To: design team
Subject: kick-off, handheld slit lamp

Eye doctors and nurses often have to examine patients who can't sit at a table instrument: bedridden people, small children, people at home or in field clinics. For them we will make a handheld slit lamp: a small stereo microscope and a swinging slit-light projector on one battery-powered pistol grip. We plan 1,000 a year.

What users need:
- One hand holds it and works the light. It weighs no more than 0.9 kg, and it stands by itself on a table, less than 250 mm high.
- The whole cornea (12 mm) is visible at once at low power. A second power of at least 14x is reached without looking away.
- It suits eye spacings of 55 to 70 mm and sight errors of 6 dioptres either way.
- The slit at the eye adjusts steadily from 0.25 mm or finer to at least 10 mm wide, with at least three lengths. Light is white, warm white, blue for fluorescein, or red-free green.
- The beam swings at least 25 degrees to each side, stays within 1 mm of the viewed spot, and stays where it is left. One finger moves it with no more than 6 N, wherever it pushes.
- At eye level, at least 35 mm stays free between projector and eye.
- The examiner can steady it against the patient's head, over at least 12 mm of adjustment. Once set, it holds against a push of 20 N.
- It gives two hours of light per charge. It charges from clinics' 12 V adapters with a 5.5 x 2.1 mm plug, and shows that it is charging.

It is used indoors, wiped between patients and never immersed. IEC 60601-1 applies.

We are a small optical instrument maker with general machining, grinding, sheet work, welding and painting. Outside firms cast, forge, extrude, mould, print, plate, cut, wind springs, grind optics and build electronics for us.

# The design

**One point in space**

Everything serves one point on the patient's eye. Two viewing axes, 13 degrees apart, cross there, and the beam must swing about a vertical line through it. I put it 179.5 mm above the table, which leaves a hand's height of grip between base and microscope.

The largest outside load is the 20 N push from the patient's head. It can act 225 mm up, so if someone holds the lamp by its base, the grip sees 20 N x 0.195 m = 3.9 N m where it meets the base. Aim matters more than strength: 1 mm at the eye is under half a degree at the grip, 125 mm away.

**Swinging the light without a pivot in the patient's face**

A plain pivot pin would have to stand on the swing axis, below the eye, where the patient's chin and chest are. An arc rail in the base has the same centre, yet the base stays almost 38 mm clear of that line.

The projector column runs on a 55 mm radius. Its upper end is 11.7 mm in radius, so 43 mm stays free toward the eye and 2 mm toward the microscope's nose, 68.7 mm from the eye. At 60 mm it would hit the nose; at 45 mm only 33 mm would stay free.

The rail is a 10 mm slot in a 6 mm aluminium chassis. A carriage on top and a gib below enclose it, both coated with PTFE. A spring pushes an acetal pad against one flank with about 10 N, so the shoe always runs on the other. That removes sideways play and is meant to hold the angle, which is still to be tested.

**A metal path from rail to microscope**

Moulded grip shells could carry the microscope. But two moulded joints with 0.2 mm of slack across a 30 mm grip give 2 x 0.2/30 x 125 = 1.7 mm at the eye. So a 9.5 mm square aluminium spine joins the chassis to a saddle block under the microscope. Its tenons have 0.05 mm of play, which still allows 1.3 mm, so the aim is set on a test bar before the lower screw is tightened. At the spine's lower cross hole, 20 N x 181 mm on a section modulus of 96 mm³ gives 38 MPa. Even tripled at the hole's edge, that is 114 MPa, under half the alloy's yield of about 240 MPa. The spine's foot hangs on one M4 screw, which needs 6 x 20 N x 201 mm/9.5 mm = 2.5 kN of preload to keep the joint shut; its tightening torque has to be worked out and tried before release.

**Two powers in line with both eyes**

Changing eyepieces means looking away. A drum of small telescopes needs parallel light, hence seven lenses. I use four objectives in a rotating carrier, two for each power. At 1x, f 51.2 mm needs 4 x 51.2 = 204.8 mm from eye to image; at 1.6x, f 48.4 mm needs 4.225 x 48.4 = 204.5 mm. Both images therefore fall at the same field stop. With 10x eyepieces this gives 10x and 16x. A lever turns the carrier 90 degrees between the ends of a slot, and a sprung roller pulls it against each stop.

**Eye spacing and focus**

Hinging the whole binocular would disturb the crossing axes. Instead, Porro prisms erect the image and shift it 15.2 mm sideways, in a housing that turns 64 degrees about its own optical axis. An O-ring gives the friction. Each eyepiece ring moves 5 mm either way on a steep helix; at f 25 mm a dioptre takes 0.625 mm, so that is 8 dioptres.

**A slit that stays centred**

One moving blade would shift the slit's centre by about 6 mm at the eye. Two blades, driven by a ring with two cam lobes, open equally. They part from 0.1 to 6.3 mm, and the projection lens doubles that. Behind them, two discs turned by a fingertip carry four apertures and three filters with one open place.

The plastic hood with the last prism is 9.8 mm wide, because the viewing axes are only 12.5 mm apart there. Straight ahead, it still clips the inner edge of each view.

**Light for two hours**

The LED takes 0.56 A at 3.1 V, or 1.7 W. Through a resistor from 7.4 V it would draw 4.1 W and empty a 5.6 Wh pack in 1.3 hours. A step-down driver should draw about 2.1 W. Two lithium cells lie in the base. The board on the spine also charges them, and its charging lamp shows through a light pipe in the back of the grip.

**Steadying on the forehead**

A sprung rod with a rubber pad slides in a tube above the microscope. The spring gives 1.1 N when out and 4.8 N when in. A thumbscrew clamps the piston: 20 N needs 20/(2 x 0.15) = 67 N at its tip, about 40 N mm on an M3 thread.

**Making a thousand a year**

- Base, bottom cover, grip shells and hood have curved or hollow forms, so they are moulded in ABS, with draft and even walls. The finger pad and the forehead pad are pressed in rubber.
- Most optical and column pieces are round. They are turned from aluminium bar, with mating fits cut in one chucking, then milled or drilled and anodised or painted. Castings would need the same fits machined.
- The chassis starts as a laser-cut blank. Its rail slot and spine slot are milled in one set-up, because they share the aim.
- Gib, track plate and the large flat washers are laser cut.
- Lenses, prisms, filters, LED, cells, switch, potentiometer, socket, O-rings, dowels and standard screws are bought.

**Order of assembly**

Microscope and column are built separately. The spine goes on the chassis, the carriage into its rail, and the chassis into the base. Board, front shell and block follow, then the column with its gib, then the microscope. The aim is set while the lower spine screw can still be reached. The bottom cover goes on, the last wires are joined at the open board, and the rear shell closes the grip. The forehead rest comes last.

**Check against the brief**

Two changes called for below are not in the model yet: it still has the turned aluminium pieces at their full weight and the journals' bores bright.

- Mass 0.9 kg: missed. I estimate 0.98 kg; the metal path that holds the aim is about 0.1 kg of it. Thinner walls and pockets in the turned aluminium pieces must save at least 0.08 kg before release; which of them can spare it has to be worked out, and it costs machining time. That only just reaches 0.9 kg on an estimate, so a lightened lamp has to be weighed, and more taken off if it is over.
- One-hand use: to be tested. Button and brightness knob are on the grip.
- Height: met, 225 mm with the clamp screw loosened a turn. Standing by itself: to be tested for tipping.
- Field: 15 mm at 10x, met with the beam swung well aside. Near straight ahead it is partly missed, as the hood covers part of the view. A hood that cleared both views would block most of the beam, so I ask the buyer: is it enough to see the whole cornea with the beam swung aside? Without a yes, the lamp can't be released. Second power: met, 16x by the lever.
- Eye spacing: met, 50 to 75 mm at the eyepieces. Dioptres: met, 8 either way.
- Slit: met, 0.2 to 12 mm wide, with lengths of 12, 5 and 1 mm and a small spot. Colours: met.
- Swing: met, 32.5 degrees each way. Staying within 1 mm: to be tested on each lamp, as it depends on the aim being set.
- Finger force of 6 N: not shown. The sum gives 5.6 N at worst, but friction of 0.09 on the coat instead of 0.08 would make it 7.5 N. With the drag spring's 10 N, friction of 0.1 on the pad and 0.08 on the coat gives 1.8 N at the rail. A push on the hood, up to 160 mm higher, loads the 48 mm flange, and the hood's front edge is only 47 mm from the swing axis, against the rail's 55 mm. There it needs 1.8/(47/55 - 2 x 0.08 x 160/48) = 5.6 N. At the slit ring it is under 3 N. A 20 N spring would need 11.2 N at the hood's edge, and a longer flange would run off the rail. The friction is only assumed, so this force is to be tested on the hood, and so is holding its angle, where the soft spring leaves little in hand. If either fails, rail, flange and base must be lengthened and the spring chosen anew. With the lamp on its side, the column's 0.19 kg pulls with 1.9 N about 55 mm above the rail, and it slips at 1.8/(1 - 2 x 0.08 x 55/48) = 2.2 N.
- Free room: met, 43 mm at the hood's rim.
- Head rest: met for travel, 16 mm; holding 20 N is to be tested.
- Two hours: to be tested; 5.55 Wh / 2.1 W gives about 2.6 hours.
- Charging plug: met. Charging and its sign: to be tested with the finished board. IEC 60601-1 and wiping: to be tested; there are no water seals.

Other weak spots: the prism housings turn on bearings only 2.5 mm long, so it must be checked that both images stay merged over the whole turn; the journals' bright bores may reflect light and must be blackened; and the carrier's spindle is pressed in without a stop, so its depth must be set by the carrier's end play.

design.py (build123d, millimetres) builds the pieces and their assembly, and ends with product, the parts list, where each made piece names the folder of its shop programs. Its other words: bodies: what moves as one, the first standing still; joins: how the copies of a body hold; joints: a tree, each at 0 in the pose drawn; holds_by: the pair that keeps a setting, or hand, or load; stops: copies that meet at the end of a range; followers: pushed along until they touch; springs: their two ends; cables: drawn only; order: each copy with the way it comes from, and how far; show: about six seconds of the product at work; comes_out: pulls right out; yearly: how many are made in a year; spec: the ratings, loads, sizes and flows of such a product; tolerances: datums, sizes and fits that matter, by piece. Part 1 of 3:

FILE: design.py
"""Handheld slit lamp: a stereo microscope and a swinging slit projector on one battery grip."""
from functools import cache
from math import acos, asin, atan2, cos, degrees, hypot, pi, radians, sin, sqrt, tan

from build123d import *


# Optical layout: both viewing axes and the column's swing axis meet at the patient's eye
AXIS_Z, FOCUS_Y, TOE_IN, TRACK_R = 179.5, -107.5, 6.5, 55
PITCH = {2: 0.4, 2.5: 0.45, 3: 0.5, 4: 0.7, 5: 0.8, 6: 1}  # ISO 261, coarse
PIN_D, PIN_HOLE, PIN_FIT, PIN_SLIP, PIN_DEPTH = 2.5, 2.48, 2.53, 2.6, 5  # ISO 8734 dowel pins, and their pressed, close and free holes
DIMPLE_D, DIMPLE_SINK = 1.5, 0.5  # the hole in which an ISO 4027 cone point keys a spigot

# Base and bottom cover
WALL, DRAFT = 2.2, 1  # the upright walls lean by the draft
KIDNEY_W, KIDNEY_ANGLE, TAIL_W, TAIL_Y, TAIL_CORNER = 32.6, 45.5, 35.7, 48.8, 3.5
RIM_Z, COVER_Z, COVER_STEP_Y, COVER_PROUD, DECK_Z, TRACK_Z, TRACK_T = 10.5, 26, -12, 1.1, 30, 33, 0.76
BASE_Z = TRACK_Z - TRACK_T
SLOT_W, SLOT_ANGLE, BASE_SLOT_W = 10.6, 40.5, 14
POST_Z, POST_ANGLE, POST_D, TAIL_POST = 20.7, 53, 6, (8, 39.5)  # cover screws from below
BATTERY, BATTERY_Y, RIB_T = (29, 52, 15), 5, 1.4  # two 14500 cells
BARRIER_T, FOAM_W, FOAM_Y = 0.5, 16, -7  # on the battery; the 4.5 mm foam is drawn squeezed
SKIRT_X, SKIRT_YS, SKIRT_H, SKIRT_T = 15.5, (-20, 43), 10, 1.7
JACK_X, JACK_Z, JACK_HOLE, WIRE_AT = -6, 13, 8.1, (-7, 37)  # 5.5 x 2.1 charging socket, and the wires' way into the grip

# Chassis: one plate holds the column's rail and the spine. Carriage and gib enclose the rail
CHASSIS_T, CHASSIS_W, CHASSIS_Y, CHASSIS_SCREWS, HEAD_SINK = 6, 24, 25, [(-7.5, 5), (7.5, 5)], 2.6
RAIL_W, RAIL_SLOT, RAIL_ANGLE, RAIL_CORNER, RAIL_PLAY = 26.6, 10, 47.5, 3, 0.07  # the coats take up 0.04 of the play
SHOE_ANGLE, FLANGE_W, FLANGE_ANGLE, FLANGE_T, FORK_W, NECK_W, NECK_ANGLE = 15, 26, 13, 2.66, 9.8, 9.2, 7
GIB_FORK_W = 12  # room for the bottom cover's posts, and for the gib's play on its two screws
CARRIAGE_SCREWS, DRAG_ANGLE, DRAG_D, DRAG_L, DRAG_DEPTH = [(-7.5, 0), (3, 0)], 2.3, 4, 3.4, 7.9
# Each end of the spine fits a slot, which aims the microscope at the rail's centre; the play is set on a test bar, at the lower screw
TENON_W, TENON_L, TENON_RUN_OUT, MORTISE_W, MORTISE_DEPTH = 7.95, 3, 3.175, 8, 2.5
RAIL_Z, SHOE_H, SWING = POST_Z + CHASSIS_T, CHASSIS_T + RAIL_PLAY, RAIL_ANGLE - SHOE_ANGLE

# Grip. Rows: z, half width, front y, front corner, seam y, rear y, rear corner
TOP_Z = 152
GRIP = [(DECK_Z, 17.5, -42, 4, 32.5, 48.5, 3), (34, 17.5, -30, 6, 32.5, 48.6, 4), (40, 16.7, -13, 9, 32.8, 49, 6.5),
        (47, 16.1, 4, 11.5, 34, 50, 9), (55, 16, 7, 12.5, 34.8, 51.2, 11), (68, 16, 6.8, 12.5, 35, 51.2, 12),
        (80, 15.5, 6, 12, 33.4, 48.8, 12), (92, 14.5, 4.5, 11, 30.4, 45.2, 11), (104, 13.4, 2.2, 10, 27.3, 41.6, 10),
        (116, 13, 0, 9.5, 25.3, 39.7, 9), (127, 13, -1.3, 9, 24.9, 40, 9), (136, 13.1, -1.6, 8.5, 24.9, 40.1, 8.5),
        (142, 15, -5, 5.5, 26.3, 39.5, 7), (148, 17, -8.2, 3.5, 26.8, 39, 5), (TOP_Z, 16.7, -7.6, 3, 26.6, 38, 5)]
SHELL, SHELL_DRAFT, LIP, LIP_H, FRONT, REAR = 2.6, 0.8, 1.3, 1.5, -1, 1
PAD_EDGE = [(-4, 107.8), (4, 107), (12, 104), (18, 97.5), (22.5, 86), (23.8, 72.5), (21, 62), (14.5, 57.2), (6, 55.5), (-4, 55)]
PAD_GAP, PAD_RIBS, PAD_RIB_R, PAD_RIB_H, PAD_RIB_PROUD = 0.15, (70.5, 85.5, 100.5), 13, 5.4, 1
BUTTON_Y, BUTTON_Z, PANEL_T, PANEL_HOLE = 0.5, 118.5, 3, 7.2
KNOB_Y, KNOB_Z = 37.5, 143  # brightness knob under the thumb
SPINE, SPINE_Y, SHELL_SCREW_ZS = 9.525, 17.5, (44, 129.5)
BOARD, BOARD_Z, BOARD_GAP, BOARD_HOLES = (20, 66, 1.6), 85, 3, [(0, -29.5), (0, 29.5)]  # on the spine
TERMINALS = {"J1": (0, -1.6), "J2": (-7.5, -26.9), "J3": (0, 21.4), "SW1": (-7.5, -3), "RV1": (7.5, 30.5)}  # on the board
CHARGE_LED, PIPE_Y, PIPE_D, PIPE_L = (0, -25.5), 51, 3, 22  # the charging lamp on the board, and its light pipe in the back of the grip
BLOCK_W, BLOCK_YS, BLOCK_H, TONGUE_W, TONGUE_H = 32, (-7, 22.2), 7.8, 11, 3.5
HEEL_Y = 11  # behind this the tongue reaches down beside the spine
STUD_Y, STUD_D, STUD_NECK, STUD_SCREW_Z = 2.5, 7, 5, -0.7
SPINE_Z = RAIL_Z - MORTISE_DEPTH
SPINE_L = TOP_Z - TONGUE_H - SPINE_Z

# Microscope; z runs forward from the seam between body and nose
BODY_R, SEAM_Y, NOSE_L, WINDOW_R, WINDOW_T = 25, -13, 25.8, 17.2, 1.5
NOSE_SEAT, NOSE_SEAT_L, BODY_BORE, BODY_BORE_L, BODY_WELL, BODY_DEPTH = 22.5, 5, 20.5, 12, 18.5, 23
FOCUS = SEAM_Y - FOCUS_Y
REACH = 128.5  # from the focus to each rear face of the body
LEVER_Z, LEVER_D, LEVER_IN, LEVER_SLOT, LEVER_SLOT_DEPTH, LEVER_AT, LEVER_SWING = 9, 4, 5.5, 4.2, 10.6, 225, 90
CARRIER_R, CARRIER_Z, CARRIER_L, OBJECTIVE_D, OBJECTIVE_L = 17.5, -11.5, 31.5, 10, 8
LOW_AT, HIGH_AT, LOW_ANGLES, HIGH_ANGLES = 108.6, 85, (0, 180), (90, 270)  # the objectives' rear faces from the focus
OBJECTIVE_STOP, HIGH_SEAT = 9.2, 10.3  # the high pair has room to be centred on the low pair's image before its cement sets
CLICK_Z, ROLLER_D, ROLLER_L, ROLLER_SLOT, CLICK_SEAT, NOTCH_R, NOTCH_D = -9.2, 3, 5, 3.175, 12, 20.3, 3.175
CLICK_EDGE = 0.95  # the roller bears on one edge of its notch, so far to its side, and so pulls the lever against its stop

# Each viewing channel; z runs back from the body's rear face, x is up
BRASS_T, THRUST_T, JOURNAL_D, JOURNAL_THREAD, JOURNAL_L, JOURNAL_HEAD, JOURNAL_SLOT = 0.91, 1.5, 13, 12, 6.1, 2.2, 2.381
HOUSING_OFFSET, HOUSING_LEAN, HOUSING_L, HOUSING_FLOOR, COVER_L, COVER_SEAT = 11, 39.5, 25.5, 2.5, 8.5, 21
HOUSING_BORE, COVER_DEPTH, COVER_SCREW_Z = 20, 4.2, 2.25
EYE_OFFSET, EYE_LEAN, EYE_TUBE_R, EYE_TUBE_L = 8.5, -39, 12, 32.5
EYE_SEAT, EYE_SPIGOT_L, EYE_SCREW_Z = 22, 4.6, 6.2  # a plain spigot: the tube is turned on its shoulder until the index mark is up, then locked
SPREAD, STOP_R, STOP_DEPTH = 64, 9, 1.3  # stop pin for the eye spacing
PRISM_Z, PRISM_WEB, PRISM_SEAT, PRISM_PLAY, PRISM_FLAT = 17.6, 1.2, 1.2, 0.05, 0.4  # the coat takes up 0.01 of the play
PLATE_R, PLATE_NOTCH, PLATE_ANGLES, PLATE_SPRING_R = 19.8, 18.5, (135, 225), 15.8  # two screws shift it against a spring to collimate the channel
PRISM_WS, PRISM_HOLES, PRISM_BRIDGE = (10, 12.5), (9.4, 9.6, 12), 6.35  # prisms and holes widen with the beam
FIELD_Z = 12  # both powers form their image here, at the eyepiece's field stop
DIOPTRE_Z, DIOPTRE_L, DIOPTRE_TRAVEL = 18.5, 23, 5
LEAD, HELIX_Z, HELIX_W, HELIX_ROOT, RELIEF_W, RELIEF_ROOT = 18, 25.2, 1.65, 11, 1.1, 10.9
DOG_D, DOG_SPREAD = 1.5, 1.5  # two guide screws: while the leading one meets its stop, the other is still between both flanks
TICKS, TICK_STEP, TICK_D, TICK_R, TICK_L = 9, 25, 1.191, 14.5, 2.8  # the ticks are round-bottomed cuts
HOUSING_Z = BRASS_T + THRUST_T
PLATE_Z, PLATE_T = PRISM_Z + PRISM_WEB / 2, PRISM_WEB + 2 * PRISM_SEAT

# Forehead rest; z runs forward from the tube's rear end
REST_R, REST_Y, REST_L, REST_GAP, BUSH_L, BUSH_THREAD_L, ROD_D, PAD_Z = 5.75, 21.5, 66.5, 0.5, 11, 5, 4, 110.5
MOUNT_AT, MOUNT_PINS, CLAMP_AT = 7.5, (2.5, 12.5), 43
REST_BORE, REST_FLOOR, PISTON_R, PISTON_L, PISTON_TAIL, REST_IN = 5.1, 16.5, 2.5, 20.5, 8.5, 12
PISTON_Z = REST_FLOOR + REST_IN + PISTON_TAIL
REST_OUT = REST_L - BUSH_THREAD_L - PISTON_Z - PISTON_L
ROD_L = PAD_Z + 5.5 - PISTON_Z - PISTON_L

# Light column, from the track plate up
COLUMN_POSE, THIRDS, QUARTERS = 1.5, (-90, 30, 150), (0, 90, 180, 270)
GLIDE_T, LAMP_R, LAMP_H, FLARE_H, COLLAR_R, FIELD_T, RING_H, GUIDE_H, TUBE_H = 1.5, 14.5, 24.5, 25.7, 20.5, 0.38, 7.9, 8.2, 76.4
FOOT_H, LED_SCREW_R, CELL_Z, CELL_L, WIRE_R, WIRE_BORE, SLEEVE_L = 9.5, 6, 14, 10, 8, 3, 28
DISC_R, DISC_T, DISC_OFFSET, DISC_WINDOW, FILTER_FLOOR, STOP_FLOOR = 13, 1.6, 8.2, 20.5, 22.3, 24
FILTER_D, FILTER_T, APERTURES, BEAM_D = 7, 1, (6, 2.5, 0.5, 2), 7  # the last carries a 0.1 pinhole
DETENT_R, DETENT_ANGLE, DETENT_HOLE, DETENT_BALL, DETENT_BORE, DETENT_DEPTH = 4.2, 45, 1.6, 2, 2.03, 5.5
PIVOT_D, PIVOT_SEAT, PIVOT_Z = 4, 3.98, 21
GUIDE_R, SLIDE_W, SLIDE_T, LUG_X, LUG_H, NOSE_X, BLADE_L, BLADE_T = 12.5, 7, 2, 12.6, 6, 11.45, 5, 0.3
GUIDE_TOP, GUIDE_SEAT, GUIDE_FOOT_R, GUIDE_FOOT_T, SLIDE_PLAY, BLADE_BEVEL, BLADE_SEAT = 14.2, 12.2, 16, 1.8, 0.07, 20, 0.4
GUIDE_MOUTH = 10  # the guide's bore widens with the beam that leaves the slit
SLIT, CAM_TURN, CAM_DEPTH, SLIT_SPRING_X, SLIT_SPRING_Z = (0.1, 6.3), 100, 6.2, 5.5, 4.3  # imaged at 2:1
CAM_SPARE, RING_PIN_R, RING_PIN_Z, RING_PIN_L, RING_STOP_W = 6, 14.7, 0.3, 6, 4.2  # a pin stops the ring before its lobes end
PROJECTOR_Z, PROJECTOR_D, PROJECTOR_SEAT, PROJECTOR_TRAVEL, PROJECTOR_FLAT, PROJECTOR_SLOTS = 34, 15, 2, 2.5, 11.4, (4.763, 2.381)
TUBE_BORE, TUBE_BORE_L = 10.25, 68
HOOD_CAP, HOOD_W, HOOD_H, HOOD_FRONT, HOOD_WALL = 1.5, 9.5, 17.5, -8.2, 1.1
LAMP_Z = TRACK_Z + GLIDE_T + 0.3  # the glide washer only covers the slot; the rail carries the column
FLARE_Z = LAMP_Z + LAMP_H
SLIT_Z = FLARE_Z + FLARE_H + FIELD_T
TUBE_Z = SLIT_Z + GUIDE_H
HOOD_Z = TUBE_Z + TUBE_H
BEAM_Z = AXIS_Z - HOOD_Z
SLIT_HALF = sum(SLIT) / 4

# Coil springs: wire, outside diameter, active coils, free length
SPRINGS = {"Rest spring": (0.4, 4.8, 13, 29.5), "Click spring": (0.4, 2.8, 7, 7.8), "Detent spring": (0.25, 1.9, 6, 5.9), "Slit spring": (0.2, 2, 14, 13),
           "Drag spring": (0.5, 3.9, 3.5, 6.7), "Centring spring": (0.3, 1.9, 6, 5.3)}

# Half sections of the turned pieces: (r, z) corners, with a chamfer or, if negative, a radius
FOOT = [(0, 0), (10.97, 0, 0.2), (10.97, 1), (10.5, 1), (10.5, 4), (10.97, 4), (10.97, FOOT_H, 0.4), (0, FOOT_H)]
DRAG_PAD = [(0, 0), (DRAG_D / 2 - 0.04, 0), (DRAG_D / 2 - 0.04, DRAG_L, 0.5), (0, DRAG_L)]
LAMP = [(11, 0, 0.3), (LAMP_R, 0, 0.2), (LAMP_R, 5.1, 0.3), (12.75, 5.1), (12.75, 6.7), (LAMP_R, 6.7, -0.6), (LAMP_R, 8.2, -0.6),
        (12.75, 8.2), (12.75, 9.8), (LAMP_R, 9.8, -0.7), (LAMP_R, 11.6, -0.7), (12.75, 11.6), (12.75, 18.8), (LAMP_R, 18.8, -1.2),
        (LAMP_R, LAMP_H, 0.2), (12, LAMP_H, 0.3), (12, 19.5), (10, 19.5, 0.3), (10, 13), (11, 13)]
CELL = [(8.05, 0), (9.97, 0, 0.3), (9.97, 1.3), (9.5, 1.3), (9.5, 4.3), (9.97, 4.3), (9.97, CELL_L, 0.3), (8.05, CELL_L),
        (8.05, CELL_L - 1.5), (7.3, CELL_L - 1.5), (7.3, 1.5), (8.05, 1.5)]
FLARE = [(10.2, -4.8), (11.97, -4.8, 0.3), (11.97, -4), (11.5, -4), (11.5, -1), (11.97, -1), (11.97, 0), (LAMP_R, 0, 0.2), (LAMP_R, 10.5, -52),
         (18.9, 21.7), (COLLAR_R, 21.7, 0.3), (COLLAR_R, FLARE_H, 0.2), (BEAM_D / 2, FLARE_H), (BEAM_D / 2, 13), (10.2, 13)]
PIVOT = [(1.1, 0), (1.8, 0), (PIVOT_D / 2 - 0.02, 0.8), (PIVOT_D / 2 - 0.02, 6.3, 0.3), (1.1, 6.3)]
STOP_DISC = [(PIVOT_D / 2, 0), (DISC_R, 0), (DISC_R, DISC_T), (PIVOT_D / 2, DISC_T)]
FILTER_DISC = [*STOP_DISC[:3], (3, DISC_T), (3, STOP_FLOOR - FILTER_FLOOR + DISC_T), (PIVOT_D / 2, STOP_FLOOR - FILTER_FLOOR + DISC_T)]
GUIDE = [(BEAM_D / 2, 0), (GUIDE_FOOT_R, 0), (GUIDE_FOOT_R, GUIDE_FOOT_T), (GUIDE_R, GUIDE_FOOT_T), (GUIDE_R, GUIDE_H), (11.72, GUIDE_H),
         (11.72, 9.7), (11.25, 9.7), (11.25, 12.7), (11.72, 12.7), (11.72, GUIDE_TOP, 0.3), (GUIDE_MOUTH / 2, GUIDE_TOP)]
RING_BORE, RING_SEAT, RING_RECESS = GUIDE_R + 0.04, RING_H - 0.55, GUIDE_FOOT_T + 0.2
RING = [(GUIDE_FOOT_R + 0.2, 0), (COLLAR_R, 0, 0.3), (COLLAR_R, RING_H, 0.8), (14, RING_H), (14, RING_SEAT), (RING_BORE, RING_SEAT),
        (RING_BORE, RING_RECESS), (GUIDE_FOOT_R + 0.2, RING_RECESS)]
TUBE = [(11.75, 0), (16.2, 0, 0.2), (12, 18.7, -150), (11.7, TUBE_H, 0.2), (9.25, TUBE_H), (9.25, TUBE_BORE_L), (TUBE_BORE, TUBE_BORE_L),
        (TUBE_BORE, 6.3), (11.75, 6.3)]
PROJECTOR_CELL = [(7, -6.5), (TUBE_BORE - 0.03, -6.5, 0.3), (TUBE_BORE - 0.03, 8, 0.3), (PROJECTOR_D / 2, 8),
                  (PROJECTOR_D / 2, PROJECTOR_SEAT), (7, PROJECTOR_SEAT)]
BODY = [(0, -35), (BODY_R, -35), (BODY_R, 0, 0.2), (NOSE_SEAT, 0, 0.3), (NOSE_SEAT, -NOSE_SEAT_L), (BODY_BORE, -NOSE_SEAT_L, 0.8),
        (BODY_BORE, -BODY_BORE_L), (BODY_WELL, -BODY_BORE_L), (BODY_WELL, -BODY_DEPTH), (0, -BODY_DEPTH)]
NOSE = [(21, -4.8), (NOSE_SEAT - 0.03, -4.8, 0.3), (NOSE_SEAT - 0.03, 0), (BODY_R, 0, 0.2), (BODY_R, NOSE_L, -7.5), (WINDOW_R + 0.1, NOSE_L),
        (WINDOW_R + 0.1, NOSE_L - 1.7), (16, NOSE_L - 1.7), (16, NOSE_L - 3), (21, NOSE_L - 3, -3)]
HUB_L = BODY_DEPTH + CARRIER_Z - 0.05
CARRIER = [(2.5, -HUB_L), (4.5, -HUB_L, 0.3), (4.5, 0), (BODY_BORE - 0.3, 0, 0.3), (BODY_BORE - 0.3, 6, 0.3), (CARRIER_R, 6),
           (CARRIER_R, CARRIER_L, 0.3), (2.5, CARRIER_L)]
SPINDLE_D, SPINDLE_L, SHANK_D, SHANK_L = 4.96, HUB_L + CARRIER_L + 0.15, 5.03, 8  # pressed in until the carrier has its end play
SPINDLE = [(0, -SHANK_L), (SHANK_D / 2, -SHANK_L, 0.4), (SHANK_D / 2, 0), (SPINDLE_D / 2, 0), (SPINDLE_D / 2, SPINDLE_L, 0.4), (0, SPINDLE_L)]
LEVER = [(0, -LEVER_IN), (LEVER_D / 2, -LEVER_IN, 0.4), (LEVER_D / 2, 22, -1.8), (0, 22)]
STUD_R = STUD_D / 2 - 0.03
STUD = [(0, -6.8), (STUD_R, -6.8, 0.3), (STUD_R, -4.8), (STUD_NECK / 2, -4.8), (STUD_NECK / 2, -1.6), (STUD_R, -1.6), (STUD_R, 0),
        (1.9, 0), (1.9, 1.3), (2.5, 1.3), (2.5, 6.4, 0.5), (0, 6.4)]
JOURNAL = [(4.75, -6), (JOURNAL_THREAD / 2, -6, 0.5), (JOURNAL_THREAD / 2, -1.5), (5.45, -1.5), (5.45, 0), (JOURNAL_D / 2 - 0.02, 0),
           (JOURNAL_D / 2 - 0.02, JOURNAL_L), (8.25, JOURNAL_L), (8.25, JOURNAL_L + JOURNAL_HEAD, 0.2), (4.75, JOURNAL_L + JOURNAL_HEAD)]
HOUSING = [(0, 0), (21.5, 0, -2), (23, HOUSING_L), (COVER_SEAT - 0.03, HOUSING_L), (COVER_SEAT - 0.03, HOUSING_L + 4, 0.3), (HOUSING_BORE, HOUSING_L + 4),
           (HOUSING_BORE, PRISM_Z - PRISM_SEAT), (19.3, PRISM_Z - PRISM_SEAT), (19.3, HOUSING_FLOOR), (0, HOUSING_FLOOR)]
PRISM_COVER = [(COVER_SEAT, 0), (23.6, 0, 0.3), (23.6, 2), (23.2, 2), (23.2, 2.5), (23.6, 2.5), (23.6, 4), (23.2, 4), (23.2, 4.5), (23.6, 4.5),
               (23.6, 6.2), (21.5, COVER_L), (0, COVER_L), (0, COVER_DEPTH), (COVER_SEAT, COVER_DEPTH)]
HELIX_HALF = DIOPTRE_TRAVEL + (DOG_SPREAD + DOG_D) / 2
RELIEFS = (HELIX_Z - HELIX_HALF, HELIX_Z + HELIX_HALF - RELIEF_W)  # their outer walls are the stops
EYE_SPIGOT_R = EYE_SEAT / 2 - 0.02
EYE_TUBE = [(9, -EYE_SPIGOT_L), (EYE_SPIGOT_R, -EYE_SPIGOT_L, 0.4), (EYE_SPIGOT_R, -RELIEF_W), (10.5, -RELIEF_W), (10.5, 0), (EYE_TUBE_R - 0.03, 0),
            *[p for z in RELIEFS for p in ((EYE_TUBE_R - 0.03, z), (RELIEF_ROOT, z), (RELIEF_ROOT, z + RELIEF_W), (EYE_TUBE_R - 0.03, z + RELIEF_W))],
            (EYE_TUBE_R - 0.03, EYE_TUBE_L, 0.3), (9, EYE_TUBE_L), (9, 29.5), (9.75, 29.5), (9.75, 28), (9, 28)]

DIOPTRE = [(EYE_TUBE_R, 0, 0.4), (14.1, 0, 0.2), (14.1, 8), (15.25, 9.7), (15.25, DIOPTRE_L, -1), (8.95, DIOPTRE_L), (8.95, 19.3), (EYE_TUBE_R, 19.3)]
REST_TUBE = [(0, 0), (REST_R, 0, -1), (REST_R, REST_L, 0.2), (REST_BORE / 2, REST_L), (REST_BORE / 2, REST_FLOOR), (0, REST_FLOOR)]
BUSH = [(2.05, -BUSH_THREAD_L), (4, -BUSH_THREAD_L, 0.5), (4, -1.5), (3.45, -1.5), (3.45, 0), (REST_R, 0, 0.2), (REST_R, BUSH_L, -1.2), (2.05, BUSH_L, 0.6)]
PISTON = [(0, -PISTON_TAIL), (1.8, -PISTON_TAIL, 0.4), (1.8, 0), (PISTON_R, 0, 0.2), (PISTON_R, PISTON_L, 0.2), (0, PISTON_L)]

ROD = [(0, -5), (1.5, -5, 0.3), (1.5, -1.1), (1.1, -1.1), (1.1, 0), (ROD_D / 2, 0), (ROD_D / 2, ROD_L, 0.3), (0, ROD_L)]
FOREHEAD_PAD = [(0, 5.5), (2.05, 5.5), (2.05, 0), (4, 0), (4.5, 5, -2), (14, 8.8), (14, 10.5, -0.6), (12.5, 10.5, -2), (6, 8.4, -18), (0, 8.4)]
MOUNT_SCREW = [(0, -17), (1.5, -17, 0.3), (1.5, 0), (3, 0), (3, 1.4), (3.85, 1.4, 0.3), (3.85, 5.4, 0.4), (0, 5.4)]
CLAMP_SCREW = [(0, 0), (1.5, 0, 0.3), (1.5, 3), (1.1, 3), (1.1, 3.9), (2.75, 3.9), (2.75, 5.6), (3.75, 5.6, 0.3), (3.75, 11.2, 0.4), (0, 11.2)]
KNOB = [(5.3, 0), (6.5, 0), (6.5, 8, 0.6), (0, 8), (0, 6.8), (3.05, 6.8), (3.05, 2), (5.3, 2)]  # for a 6 mm shaft
SERRATIONS = {"Slit ring": (COLLAR_R, 0, RING_H, 134), "Prism cover": (23.6, 0, 7, 156), "Mount screw": (3.85, 1.4, 5.4, 24),
              "Clamp screw": (3.75, 5.6, 11.2, 22)}  # r, from, to, teeth
KNURLS = {"Disc": (DISC_R, 0, DISC_T, 60), "Knob": (6.5, 0, 8, 32)}  # r, from, to, flutes
MODULE, FLANK, KNURL_DEPTH = 0.3, 25, 0.3


def polar(r, angle):
    return Vector(r * cos(radians(angle)), r * sin(radians(angle)))


def on_track(angle):
    """A point of the column's track, from its centre below the focus."""
    return polar(TRACK_R, 90 + angle)


def radial(r, z, angles):
    """Places round an axis, each with its z pointing outward."""
    return [Rot(0, 0, a) * Pos(r, 0, z) * Rot(0, 90, 0) for a in angles]


# Frames
FORWARD, BACKWARD, DOWN = Rot(90, 0, 0), Rot(-90, 0, 0), Rot(180, 0, 0)
TRACK = Pos(0, FOCUS_Y)
COLUMN = TRACK * Rot(0, 0, COLUMN_POSE) * Pos(0, TRACK_R)
HEAD = Pos(0, SEAM_Y, AXIS_Z) * FORWARD
REST = Pos(0, REST_Y, AXIS_Z + BODY_R + REST_GAP + REST_R) * FORWARD
SIDES = (-1, 1)
REAR_FACES = [Pos(0, 0, FOCUS) * Rot(0, 180 - s * TOE_IN, 0) * Pos(0, 0, REACH) * Rot(0, 0, 90) for s in SIDES]
CHANNELS = [HEAD * face for face in REAR_FACES]
HOUSINGS = [c * Rot(0, 0, s * HOUSING_LEAN) * Pos(HOUSING_OFFSET, 0, HOUSING_Z) for s, c in zip(SIDES, CHANNELS)]
COVERS = [h * Pos(0, 0, HOUSING_L) * Rot(0, 0, s * (EYE_LEAN - HOUSING_LEAN)) for s, h in zip(SIDES, HOUSINGS)]
EYE = polar(HOUSING_OFFSET, HOUSING_LEAN) + polar(EYE_OFFSET, EYE_LEAN)
EYE_ANGLE, PORRO_STEP = degrees(atan2(EYE.Y, EYE.X)), EYE.length / sqrt(2)
EYES = [c * Rot(0, 0, s * EYE_ANGLE) * Pos(EYE.length, 0, HOUSING_Z + HOUSING_L + COVER_L) for s, c in zip(SIDES, CHANNELS)]
PORRO_MIDDLE = polar(PORRO_STEP, EYE_ANGLE + 45)
PLATE_CENTRE = Pos(polar(HOUSING_OFFSET, HOUSING_LEAN)) * Rot(0, 0, HOUSING_LEAN)
BOARD_AT = Pos(0, SPINE_Y + SPINE / 2 + BOARD_GAP, BOARD_Z) * Rot(0, 0, 180) * FORWARD

# Holes, shared by the pieces, their screws and their jigs
RAIL_POSTS = [TRACK * Pos(on_track(s * POST_ANGLE)) for s in SIDES]
COVER_POSTS = [*RAIL_POSTS, Pos(TAIL_POST)]
CHASSIS_POSTS = [Pos(p) for p in CHASSIS_SCREWS]
JACK = Pos(JACK_X, TAIL_Y + COVER_PROUD - (COVER_Z - JACK_Z) * tan(radians(DRAFT)), JACK_Z) * Rot(-90 - DRAFT, 0, 0)
BUTTON, POT = Pos(0, BUTTON_Y, BUTTON_Z) * FORWARD, Pos(0, KNOB_Y, KNOB_Z) * BACKWARD
PIPE = Pos(-CHARGE_LED[0], PIPE_Y, BOARD_Z + CHARGE_LED[1]) * BACKWARD
SPINE_ENDS = [DOWN, Pos(0, 0, SPINE_L)]
SPINE_HOLES = [Pos(0, SPINE / 2, z - SPINE_Z) * BACKWARD for z in SHELL_SCREW_ZS]
SPINE_TAPS = [Pos(0, SPINE / 2, BOARD_Z + y - SPINE_Z) * BACKWARD for _, y in BOARD_HOLES]
DRAG_HOLE = [Pos(0, -TRACK_R) * radial(TRACK_R + RAIL_SLOT / 2, -CHASSIS_T / 2, [90 + DRAG_ANGLE])[0]]
STUD_SCREW = Pos(0, BLOCK_YS[0], STUD_SCREW_Z) * FORWARD
NOSE_SCREWS, NOSE_DIMPLES = (radial(r, -NOSE_SEAT_L / 2, (-40, 40)) for r in (BODY_R, NOSE_SEAT - 0.03))
STUD_HOLE = radial(BODY_R, SEAM_Y - STUD_Y, [-90])
MOUNT_HOLE = radial(BODY_R, SEAM_Y - REST_Y + MOUNT_AT, [90])
MOUNT_PIN_HOLES = [p for z in MOUNT_PINS for p in radial(BODY_R, SEAM_Y - REST_Y + z, [90])]
NOTCH_HALF = degrees(acos((BODY_BORE ** 2 + NOTCH_R ** 2 - NOTCH_D ** 2 / 4) / (2 * BODY_BORE * NOTCH_R)))
NOTCH_TURN = LEVER_SWING / 2 + NOTCH_HALF - degrees(asin(CLICK_EDGE / BODY_BORE))
NOTCHES = [polar(NOTCH_R, 90 + s * NOTCH_TURN) for s in SIDES]
LEVER_ENDS = [Rot(0, 0, 270 + s * LEVER_SWING / 2) * Pos(BODY_R, s * (LEVER_D - LEVER_SLOT) / 2, LEVER_Z) * Rot(0, 90, 0) for s in SIDES]
LEVER_HOLE = radial(CARRIER_R, LEVER_Z - CARRIER_Z, [LEVER_AT])
CLICK_HOLE = radial(BODY_BORE - 0.3, CLICK_Z - CARRIER_Z, [LEVER_AT + 180])
ROLLER_PATH, ROLLER_DEPTH = [polar(r, LEVER_AT + 180) for r in (BODY_BORE - ROLLER_D / 2 - 0.7, BODY_BORE + 3)], ROLLER_L - 0.2
COVER_ANGLES = (-24, 24)
COVER_SCREWS = radial(23.6, COVER_SCREW_Z, COVER_ANGLES)
EYE_SCREW = radial(23.6, EYE_SCREW_Z, [0])
COVER_DIMPLES = radial(COVER_SEAT - 0.03, HOUSING_L + COVER_SCREW_Z, [s * (EYE_LEAN - HOUSING_LEAN) + a for s in SIDES for a in COVER_ANGLES])
PLATE_SCREWS, PLATE_SPRING_HOLE = radial(22.6, PLATE_Z, PLATE_ANGLES), [PLATE_CENTRE * radial(PLATE_R, 0, [0])[0]]
DIOPTRE_GUIDES = [radial(14.1, HELIX_Z - DIOPTRE_Z + z, [180 + 360 * z / LEAD])[0] for z in (-DOG_SPREAD / 2, DOG_SPREAD / 2)]
DIOPTRE_CLAMP = radial(15.25, DIOPTRE_L - 2, [-130])
TICK_PLACES = [polar(TICK_R, (k - TICKS // 2) * TICK_STEP) for k in range(TICKS)]
INDEX_MARK = radial(EYE_TUBE_R - 0.03, DIOPTRE_Z - DIOPTRE_TRAVEL - 1, [0])
REST_HOLE, CLAMP_HOLE = radial(REST_R, MOUNT_AT, [90]), radial(REST_R, CLAMP_AT, [90])
REST_PIN_HOLES = [p for z in MOUNT_PINS for p in radial(REST_R, z, [-90])]
KNOB_SCREW = radial(6.5, 4.4, [0])
LED_HOLES = [Pos(polar(LED_SCREW_R, a)) for a in (-90, 90)]
LED_SCREWS = [Pos(0, 0, FOOT_H) * hole for hole in LED_HOLES]
FOOT_TAPS, WIRE_HOLE = [Pos(p) * DOWN for p in CARRIAGE_SCREWS], Pos(WIRE_R, 0)
FOOT_SCREWS, CELL_SCREW, FLARE_SCREWS = radial(LAMP_R, 2.5, THIRDS), radial(12.75, 16.8, [30]), radial(LAMP_R, LAMP_H - 2.5, THIRDS)
GUIDE_SCREWS, HOOD_SCREWS = radial(15.6, 3, THIRDS), radial(11.7, TUBE_H - 2.3, QUARTERS)
PROJECTOR_SCREW, PROJECTOR_TAP = radial(PROJECTOR_FLAT, PROJECTOR_Z, [90]), radial(TUBE_BORE - 0.03, 0, [90])
DISCS = [Pos(0, -DISC_OFFSET, FILTER_FLOOR) * Rot(0, 0, 90), Pos(0, DISC_OFFSET, STOP_FLOOR) * Rot(0, 0, -90)]
PIVOTS = [(0, s * DISC_OFFSET) for s in SIDES]
DETENTS = [Pos(disc.position + polar(DETENT_R, DETENT_ANGLE)) for disc in DISCS]
DISC_PLACES, DISC_NOTCHES = ([polar(r, a + start) for a in QUARTERS] for r, start in ((DISC_OFFSET, 0), (DETENT_R, DETENT_ANGLE)))
SLIT_SPRING_HOLES = radial(GUIDE_R, SLIT_SPRING_Z, (0, 180))


def objective_axis(angle, distance):
    """A place on an objective's axis in the carrier, with z toward the focus."""
    return Rot(0, 0, angle) * Pos(0, 0, FOCUS - CARRIER_Z) * Rot(0, -TOE_IN, 0) * Pos(0, 0, -distance)


OBJECTIVE_FRONT = FOCUS - CARRIER_Z - CARRIER_L - 1
OBJECTIVE_BACK = LOW_AT + 1


# ---- Features that many pieces share

def section(points):
    """The half section of a turned piece."""
    with BuildSketch(Plane.XZ) as half:
        Polygon(*[p[:2] for p in points], align=None)
        for r, z, edge in (p for p in points if len(p) > 2):
            corner = half.vertices().sort_by_distance((r, z, 0))[0]
            chamfer(corner, edge) if edge > 0 else fillet(corner, -edge)
    return half.sketch


def turned(points):
    with BuildPart() as piece:
        revolve(section(points), Axis.Z)
    return piece.part


def ring(bore, outside, height):
    return turned([(bore / 2, 0), (outside / 2, 0), (outside / 2, height), (bore / 2, height)])


def cut(places, tool):
    with Locations(*places):
        add(tool, mode=Mode.SUBTRACT)


def drilled(d, depth, point=True):
    """A hole down from z = 0, with the drill's point or a flat floor."""
    return turned([(0, 1), (d / 2, 1), (d / 2, -depth), (0, -depth - 0.3 * d * point)])


def tapped(d, depth, pitch=None):
    """A blind thread, and the core hole that runs two pitches further."""
    pitch = pitch or PITCH[d]
    core, end = (d - pitch) / 2, depth + 2 * pitch
    return turned([(0, 1), (d / 2, 1), (d / 2, -depth), (core, -depth), (core, -end), (0, -end - 0.6 * core)])


def cone(d, z0, z1, draft=DRAFT):
    """A drafted boss or core pin: d across at z0, thinner toward z1."""
    return turned([(0, z0), (d / 2, z0), (d / 2 - abs(z1 - z0) * tan(radians(draft)), z1), (0, z1)])


def knurl(name):
    """The flutes of a straight knurl."""
    r, z0, z1, count = KNURLS[name]
    with BuildPart() as flutes:
        with BuildSketch(Plane.XY.offset(z0)):
            with PolarLocations(r, count):
                Polygon((-KNURL_DEPTH, 0), (0.1, -0.5), (0.1, 0.5), align=None)
        extrude(amount=z1 - z0)
    return flutes.part


def serration(name):
    """The gaps of a finger grip's fine, straight teeth."""
    r, z0, z1, count = SERRATIONS[name]
    flank = [(t * MODULE, MODULE * (pi / 4 + t * tan(radians(FLANK)))) for t in (-1.25, 1.1)]
    with BuildPart() as gaps:
        with BuildSketch(Plane.XY.offset(z0)):
            with PolarLocations(r - MODULE, count, 90 + 180 / count):
                Polygon(*[(x, -y) for x, y in flank], *flank[::-1], align=None)
        extrude(amount=z1 - z0)
    return gaps.part


def arc_slot(width, angle, r=TRACK_R):
    """A slot along the column's track, or another arc, about its centre."""
    with BuildSketch() as slot:
        SlotArc(Edge.make_three_point_arc(*(polar(r, 90 + a) for a in (-angle, 0, angle))), width)
    return slot.sketch


def arc_bar(width, angle):
    """A stretch of the column's track with square ends."""
    with BuildSketch() as bar:
        Circle(TRACK_R + width / 2)
        Circle(TRACK_R - width / 2, mode=Mode.SUBTRACT)
        Polygon((0, 0), *(2 * on_track(a) for a in (-angle, 0, angle)), align=None, mode=Mode.INTERSECT)
        fillet(bar.vertices(), RAIL_CORNER)
    return bar.sketch


def slot(start, end, width):
    with BuildSketch() as outline:
        SlotCenterPoint((Vector(start) + Vector(end)) / 2, end, width)
    return outline.sketch


# ---- Base

def tub(grow, z_wide, z_kidney, z_tail, corner=0):
    """The base's outline, grown by so much at z_wide, and drafted from there to the ends of its kidney and its tail."""
    start = FOCUS_Y + TRACK_R
    with BuildSketch() as tail:
        with Locations((0, start)):
            RectangleRounded(TAIL_W + 2 * grow, TAIL_Y + grow - start, TAIL_CORNER + grow, align=(Align.CENTER, Align.MIN))
    halves = []
    for outline, z_end in ((TRACK * arc_slot(KIDNEY_W + 2 * grow, KIDNEY_ANGLE), z_kidney), (tail.sketch, z_tail)):
        with BuildPart() as half:
            with BuildSketch(Plane.XY.offset(z_wide)):
                add(outline)
            extrude(amount=z_end - z_wide, taper=DRAFT)
            if corner:
                fillet(half.edges().group_by(Axis.Z)[-1 if z_end > z_wide else 0], corner)
        halves.append(half.part)
    return halves[0] + halves[1]


def below_joint():
    """All that lies below the stepped joint between base and bottom cover."""
    with BuildPart() as below:
        with BuildSketch(Plane.YZ) as side:
            Polygon((-150, -50), (100, -50), (100, COVER_Z), (COVER_STEP_Y + 0.5, COVER_Z), (COVER_STEP_Y - 0.5, RIM_Z), (-150, RIM_Z), align=None)
            fillet(side.vertices().sort_by_distance((COVER_STEP_Y, COVER_Z, 0))[0], 5.5)
            fillet(side.vertices().sort_by_distance((COVER_STEP_Y, RIM_Z, 0))[0], 3)
        extrude(amount=120, both=True)
    return below.part


def base_room():
    return tub(-WALL, RIM_Z, BASE_Z - WALL, DECK_Z - WALL, 0.7)


def rib(length, height, thick=RIB_T):
    """A drafted rib along x that stands on z = 0."""
    with BuildPart() as piece:
        with BuildSketch():
            Rectangle(length, thick)
        extrude(amount=height, taper=DRAFT)
    return piece.part


def chassis_pins():
    return [post * cone(2.4, RAIL_Z, DECK_Z + 3.6, 0.5) for post in CHASSIS_POSTS]


def make_base():
    with BuildPart() as base:
        add(tub(0, RIM_Z, BASE_Z, DECK_Z))
        add(base_room(), mode=Mode.SUBTRACT)
        add(below_joint(), mode=Mode.SUBTRACT)
        add(Pos(TAIL_POST) * cone(POST_D + 0.2, DECK_Z - WALL, POST_Z))
        cut([Pos(TAIL_POST)], cone(2.4, POST_Z, DECK_Z - WALL, 0.5))
        with Locations(*RAIL_POSTS):  # the cover's screws clamp the rail's ends against these shoulders
            add(cone(POST_D + 1.8, BASE_Z - WALL, RAIL_Z))
            add(cone(POST_D, RAIL_Z, POST_Z + 0.2))
        cut(RAIL_POSTS, cone(2.4, POST_Z, BASE_Z - WALL, 0.5))
        with Locations(*CHASSIS_POSTS):
            add(cone(POST_D + 0.2, DECK_Z - WALL, RAIL_Z))
            add(cone(POST_D + 0.2, DECK_Z, DECK_Z + 5))
        add(chassis_pins(), mode=Mode.SUBTRACT)
        for s in SIDES:  # skirts stiffen the deck inside the cover
            add(Pos(s * SKIRT_X, sum(SKIRT_YS) / 2, DECK_Z - WALL) * Rot(180, 0, 90) * rib(SKIRT_YS[1] - SKIRT_YS[0], SKIRT_H, SKIRT_T))
        cut([Pos(0, SPINE_Y)], cone(1.5 * SPINE, DECK_Z, DECK_Z - WALL))
        cut([Pos(WIRE_AT)], cone(10, DECK_Z, DECK_Z - WALL))
        with BuildSketch(Plane.XY.offset(BASE_Z)):
            add(TRACK * arc_slot(BASE_SLOT_W, SLOT_ANGLE))
        extrude(amount=-WALL, mode=Mode.SUBTRACT)
    return base.part


def cover_room():
    return tub(COVER_PROUD - WALL, COVER_Z, WALL, WALL, 0.8)


def cover_bores():
    return [post * cone(6.8, 0, POST_Z - WALL) for post in COVER_POSTS]


def make_bottom_cover(socket_hole=True):
    with BuildPart() as cover:
        add(tub(COVER_PROUD, COVER_Z, 0, 0, 1.2))
        add(cover_room(), mode=Mode.SUBTRACT)
        add(below_joint(), mode=Mode.INTERSECT)
        with Locations(*COVER_POSTS):
            add(cone(10, WALL, POST_Z))
        cut(COVER_POSTS, cone(3.3, POST_Z, POST_Z - WALL))
        add(cover_bores(), mode=Mode.SUBTRACT)
        for s in SIDES:  # ribs round the battery
            add(Pos(0, BATTERY_Y + s * (BATTERY[1] / 2 + RIB_T / 2 + 0.3), WALL) * rib(TAIL_W - 2, 5))
            for y in (-15, 15):
                add(Pos(s * (BATTERY[0] / 2 + 1.5), BATTERY_Y + y, WALL) * rib(2.5, 5))
        if socket_hole:
            cut([JACK], drilled(JACK_HOLE, WALL + 1, False))
    return cover.part


def make_track_plate():
    with BuildPart() as plate:
        with BuildSketch():
            add(arc_slot(KIDNEY_W - 0.8, KIDNEY_ANGLE))
            add(arc_slot(SLOT_W, SLOT_ANGLE), mode=Mode.SUBTRACT)
        extrude(amount=TRACK_T)
    return plate.part


def chassis_outline():
    start = FOCUS_Y + TRACK_R
    with BuildSketch() as outline:
        add(TRACK * arc_slot(RAIL_W, KIDNEY_ANGLE))
        with Locations((0, start)):
            Rectangle(CHASSIS_W, CHASSIS_Y - start, align=(Align.CENTER, Align.MIN))
        fillet([v for v in outline.vertices() if abs(abs(v.X) - CHASSIS_W / 2) < 0.01], RAIL_CORNER)
    return outline.sketch


def mortise():
    """The slot for either end of the spine, open to the rear."""
    return slot((0, SPINE_Y - SPINE / 2), (0, CHASSIS_Y + 3), MORTISE_W)


def make_chassis():
    """z = 0 is the top of the rail."""
    with BuildPart() as chassis:
        extrude(chassis_outline(), CHASSIS_T, (0, 0, -1))
        extrude(TRACK * arc_bar(RAIL_SLOT, RAIL_ANGLE), CHASSIS_T, (0, 0, -1), mode=Mode.SUBTRACT)
        extrude(mortise(), MORTISE_DEPTH, (0, 0, -1), mode=Mode.SUBTRACT)
        for places, d in ((RAIL_POSTS, POST_D + 0.6), (CHASSIS_POSTS, 3.3), ([Pos(0, SPINE_Y)], 4.5)):
            with Locations(*places):
                Hole(d / 2)
        cut([post * Pos(0, 0, -CHASSIS_T) * DOWN for post in CHASSIS_POSTS], drilled(6.2, HEAD_SINK, False))
    return chassis.part


def shoe_outline():
    return Pos(0, -TRACK_R) * arc_bar(RAIL_SLOT - RAIL_PLAY, SHOE_ANGLE)

def neck_outline(gap=0):
    return Pos(0, -TRACK_R) * arc_slot(NECK_W + 2 * gap, NECK_ANGLE)


def flange_outline():
    """Its ends are forked, to pass the base's screw posts."""
    with BuildSketch() as outline:
        add(arc_slot(FLANGE_W, FLANGE_ANGLE))
        for s in SIDES:
            post = s * (POST_ANGLE - SWING)
            with Locations(Pos(on_track(post)) * Rot(0, 0, post + s * 90 + 90) * Pos(FORK_W / 2, 0)):
                SlotCenterToCenter(FORK_W, FORK_W, mode=Mode.SUBTRACT)
    return Pos(0, -TRACK_R) * outline.sketch


def carriage_holes():
    with Locations(*CARRIAGE_SCREWS, WIRE_HOLE):
        Hole(1.6)

def make_carriage():
    """Its flange lies on the rail, its shoe runs in the rail's slot, and the column is screwed to its neck."""
    with BuildPart() as carriage:
        extrude(flange_outline(), FLANGE_T, (0, 0, 1))
        extrude(shoe_outline(), SHOE_H, (0, 0, -1))
        extrude(neck_outline(), LAMP_Z - RAIL_Z, (0, 0, 1))
        carriage_holes()
        cut(DRAG_HOLE, drilled(DRAG_D, DRAG_DEPTH))
    return carriage.part


def make_gib():
    """Screwed tight to the shoe, it runs under the rail and keeps the column from tipping. Its forks follow the track round the cover's posts."""
    with BuildPart() as gib:
        with BuildSketch(Pos(0, -TRACK_R)):
            add(arc_slot(FLANGE_W, FLANGE_ANGLE))
            for s in SIDES:
                add(Rot(0, 0, s * POST_ANGLE) * arc_slot(GIB_FORK_W, SWING), mode=Mode.SUBTRACT)
        extrude(amount=-FLANGE_T)
        carriage_holes()
    return gib.part


def make_drag_pad():
    """It presses the shoe against the inner flank of the rail's slot, which holds both the swing and the aim."""
    return turned(DRAG_PAD)


# ---- Grip

def grip_rows():
    """The grip's rows with their corners cut twice, so that the loft flows."""
    rows = GRIP
    for _ in range(2):
        between = [tuple(u + t * (v - u) for u, v in zip(a, b)) for a, b in zip(rows, rows[1:]) for t in (0.25, 0.75)]
        rows = [rows[0], *between[1:-1], rows[-1]]
    return rows


@cache
def grip(side, inset):
    """The front or rear of the grip, so much under its skin; it runs on past the seam."""
    rows, slope, past = grip_rows(), tan(radians(SHELL_DRAFT)), 3 + inset
    with BuildPart() as body:
        for k, row in enumerate(rows):
            z, half, seam, column = row[0], row[1] - inset, row[4], 2 if side == FRONT else 5
            a, b = rows[max(k - 1, 0)], rows[min(k + 1, len(rows) - 1)]
            end = row[column] - side * inset * hypot(1, (b[column] - a[column]) / (b[0] - a[0]))
            wide, narrow = half + past * slope, half - abs(end - seam) * slope
            with BuildSketch(Plane.XY.offset(z)) as outline:
                Polygon((side * wide, seam - side * past), (side * narrow, end), (-side * narrow, end), (-side * wide, seam - side * past), align=None)
                fillet(outline.vertices().group_by(Axis.Y)[0 if side == FRONT else -1], max(row[column + 1] - inset, 1))
        loft()
        if inset > 0:  # the top wall, drafted from the seam
            split(bisect_by=Plane((0, GRIP[-1][4], TOP_Z - inset), z_dir=(0, side * slope, 1)), keep=Keep.BOTTOM)
    return body.part


@cache
def beside_seam(side, shift=0):
    """All that lies on one side of the shells' seam, moved forward by shift."""
    seam = [(GRIP[0][4] - shift, DECK_Z - 5), *[(r[4] - shift, r[0]) for r in grip_rows()[1:-1:2]], (GRIP[-1][4] - shift, TOP_Z + 5)]
    with BuildPart() as half:
        with BuildSketch(Plane.YZ):
            with BuildLine():
                Spline(*seam)
                Polyline(seam[-1], (side * 100, TOP_Z + 5), (side * 100, DECK_Z - 5), seam[0])
            make_face()
        extrude(amount=60, both=True)
    return half.part


def pad_zone(gap=0):
    with BuildPart() as zone:
        with BuildSketch(Plane.YZ):
            middle = (PAD_EDGE[0][1] + PAD_EDGE[-1][1]) / 2
            edge = [(y - gap, z - gap * (z - middle) / (PAD_EDGE[0][1] - middle)) for y, z in PAD_EDGE]
            with BuildLine():
                Spline(*edge)
                Line(edge[-1], edge[0])
            make_face()
        extrude(amount=30, both=True)
    return zone.part


def tongue_slot():
    room = Box(TONGUE_W + 0.3, 40, TONGUE_H + 0.2, align=(Align.CENTER, Align.MAX, Align.MAX), mode=Mode.PRIVATE)
    return Pos(0, BLOCK_YS[1] + 0.3, TOP_Z) * room


def front_inside():
    """Screw bosses, and the flat for the button's nut."""
    with BuildPart() as inside:
        for z, depth in zip(SHELL_SCREW_ZS, (10, 11.3)):
            place = Pos(0, SPINE_Y - SPINE / 2, z) * FORWARD
            add(place * cone(6.8, 25, 0))
            cut([place], cone(2.4, 0, depth, 0.5))
        add(BUTTON * cone(12, 5, -PANEL_T))
        add(grip(FRONT, LIP), mode=Mode.INTERSECT)
    return inside.part


def front_outside():
    """The pad's recess, the button's seat, and the toe's end against the kidney."""
    toe = TRACK * cone(2 * TRACK_R + KIDNEY_W, DECK_Z - 5, DECK_Z + 10, 0)
    return [pad_zone() - grip(FRONT, LIP), BUTTON * cone(9.4, 5, 0), BUTTON * cone(PANEL_HOLE, 0, -PANEL_T), toe]


def front_rebate():
    return grip(FRONT, LIP) & beside_seam(REAR, LIP_H + 0.2)


def make_front_shell():
    with BuildPart() as shell:
        add(grip(FRONT, 0))
        add(beside_seam(FRONT), mode=Mode.INTERSECT)
        add(front_rebate(), mode=Mode.SUBTRACT)
        add(grip(FRONT, SHELL), mode=Mode.SUBTRACT)
        add(front_inside())
        for feature in (*front_outside(), tongue_slot()):
            add(feature, mode=Mode.SUBTRACT)
    return shell.part


def rear_inside():
    """Hollow posts that reach the spine, and the flat for the potentiometer."""
    with BuildPart() as inside:
        for z in SHELL_SCREW_ZS:
            add(Pos(0, SPINE_Y + SPINE / 2, z) * BACKWARD * cone(10.6, 35, 0))
        add(POT * cone(14.4, 5, -PANEL_T))
        add(grip(REAR, LIP + 0.15), mode=Mode.INTERSECT)
        for z in SHELL_SCREW_ZS:  # the posts stand out past the seam
            add(Pos(0, SPINE_Y + SPINE / 2, z) * BACKWARD * cone(10.6 - 2 * 23 * tan(radians(DRAFT)), 12, 0))
    return inside.part


def rear_outside():
    posts = [Pos(0, SPINE_Y + SPINE / 2, z) * BACKWARD for z in SHELL_SCREW_ZS]
    return [*(p * cone(7.2, 35, SHELL) for p in posts), *(p * cone(3.3, SHELL, 0) for p in posts), POT * cone(14.2, 5, 0), POT * cone(PANEL_HOLE, 0, -PANEL_T),
            PIPE * cone(PIPE_D + 1.4, 5, 0), PIPE * cone(PIPE_D + 0.2, 0, -SHELL)]


def rear_lip():
    return grip(REAR, LIP + 0.15) & beside_seam(REAR, LIP_H)


def make_rear_shell():
    with BuildPart() as shell:
        add(grip(REAR, 0))
        add(beside_seam(REAR), mode=Mode.INTERSECT)
        add(rear_lip())
        add(grip(REAR, SHELL), mode=Mode.SUBTRACT)
        add(rear_inside())
        for feature in rear_outside():
            add(feature, mode=Mode.SUBTRACT)
    return shell.part


def pad_skin():
    """The finger pad's outer form, with its three ribs."""
    with BuildPart() as skin:
        add(grip(FRONT, -0.2))
        for z in PAD_RIBS:
            front = min(grip_rows(), key=lambda row: abs(row[0] - z))[2]
            with Locations((0, front - PAD_RIB_PROUD + PAD_RIB_R, z)):
                Torus(PAD_RIB_R - PAD_RIB_H / 2, PAD_RIB_H / 2)
    return skin.part


def make_finger_pad():
    with BuildPart() as pad:
        add(pad_skin())
        add(pad_zone(PAD_GAP), mode=Mode.INTERSECT)
        add(grip(FRONT, LIP), mode=Mode.SUBTRACT)
    return pad.part


def make_spine():
    with BuildPart() as spine:
        Box(SPINE, SPINE, SPINE_L, align=(Align.CENTER, Align.CENTER, Align.MIN))
        with BuildSketch(Plane.XZ):
            with Locations(*[(s * (TENON_W + SPINE) / 2, z) for z in (0, SPINE_L) for s in SIDES]):
                RectangleRounded(SPINE, 2 * (TENON_L + TENON_RUN_OUT), TENON_RUN_OUT)
        extrude(amount=SPINE, both=True, mode=Mode.SUBTRACT)
        cut(SPINE_ENDS, tapped(4, 8))
        cut(SPINE_HOLES, drilled(3.2, SPINE))
        cut(SPINE_TAPS, tapped(2, 4.2))
    return spine.part


def block_outline(width):
    with BuildSketch() as outline:
        with Locations((0, sum(BLOCK_YS) / 2)):
            RectangleRounded(width, BLOCK_YS[1] - BLOCK_YS[0], 0.8)
    return outline.sketch


def make_block():
    """A saddle for the microscope; z = 0 is the top of the grip."""
    with BuildPart() as block:
        extrude(block_outline(BLOCK_W), BLOCK_H)
        extrude(block_outline(TONGUE_W), -TONGUE_H - MORTISE_DEPTH)
        with BuildSketch(Plane.XY.offset(-TONGUE_H)):
            add(mortise())
            with Locations((0, HEEL_Y)):
                Rectangle(BLOCK_W, BLOCK_W, align=(Align.CENTER, Align.MAX))
        extrude(amount=-MORTISE_DEPTH, mode=Mode.SUBTRACT)
        with Locations(Pos(0, 0, AXIS_Z - TOP_Z) * FORWARD):
            Cylinder(BODY_R, 60, mode=Mode.SUBTRACT)
        with Locations((0, STUD_Y)):
            Hole(STUD_D / 2)
        with Locations((0, SPINE_Y)):
            Hole(2.25)
        cut([Pos(0, SPINE_Y, BLOCK_H)], drilled(8, BLOCK_H, False))
        cut([STUD_SCREW], drilled(3, STUD_Y - BLOCK_YS[0], False))
    return block.part


def make_knob():
    with BuildPart() as knob:
        revolve(section(KNOB), Axis.Z)
        add(knurl("Knob"), mode=Mode.SUBTRACT)
        cut(KNOB_SCREW, drilled(2.5, 6, False))
    return knob.part


# ---- Microscope

def make_body():
    with BuildPart() as body:
        revolve(section(BODY), Axis.Z)
        for face in REAR_FACES:
            split(bisect_by=Plane(face), keep=Keep.BOTTOM)
        cut(REAR_FACES, tapped(JOURNAL_THREAD, 7.5, 0.75))
        cut(REAR_FACES, drilled(JOURNAL_THREAD - 0.75, 12, False))
        cut([face * Pos(STOP_R, 0) for face in REAR_FACES], drilled(PIN_HOLE, PIN_DEPTH + 0.5))
        cut([Pos(0, 0, -BODY_DEPTH)], drilled(5, SHANK_L + 0.8))
        cut([Pos(p.X, p.Y, -NOSE_SEAT_L) for p in NOTCHES], drilled(NOTCH_D, BODY_BORE_L - NOSE_SEAT_L, False))
        cut(NOSE_SCREWS, drilled(2, 3.5, False))
        cut(STUD_HOLE, drilled(5, 8, False))
        cut(MOUNT_HOLE, tapped(3, 6.5))
        cut(MOUNT_PIN_HOLES, drilled(PIN_HOLE, PIN_DEPTH + 0.5))
    return body.part
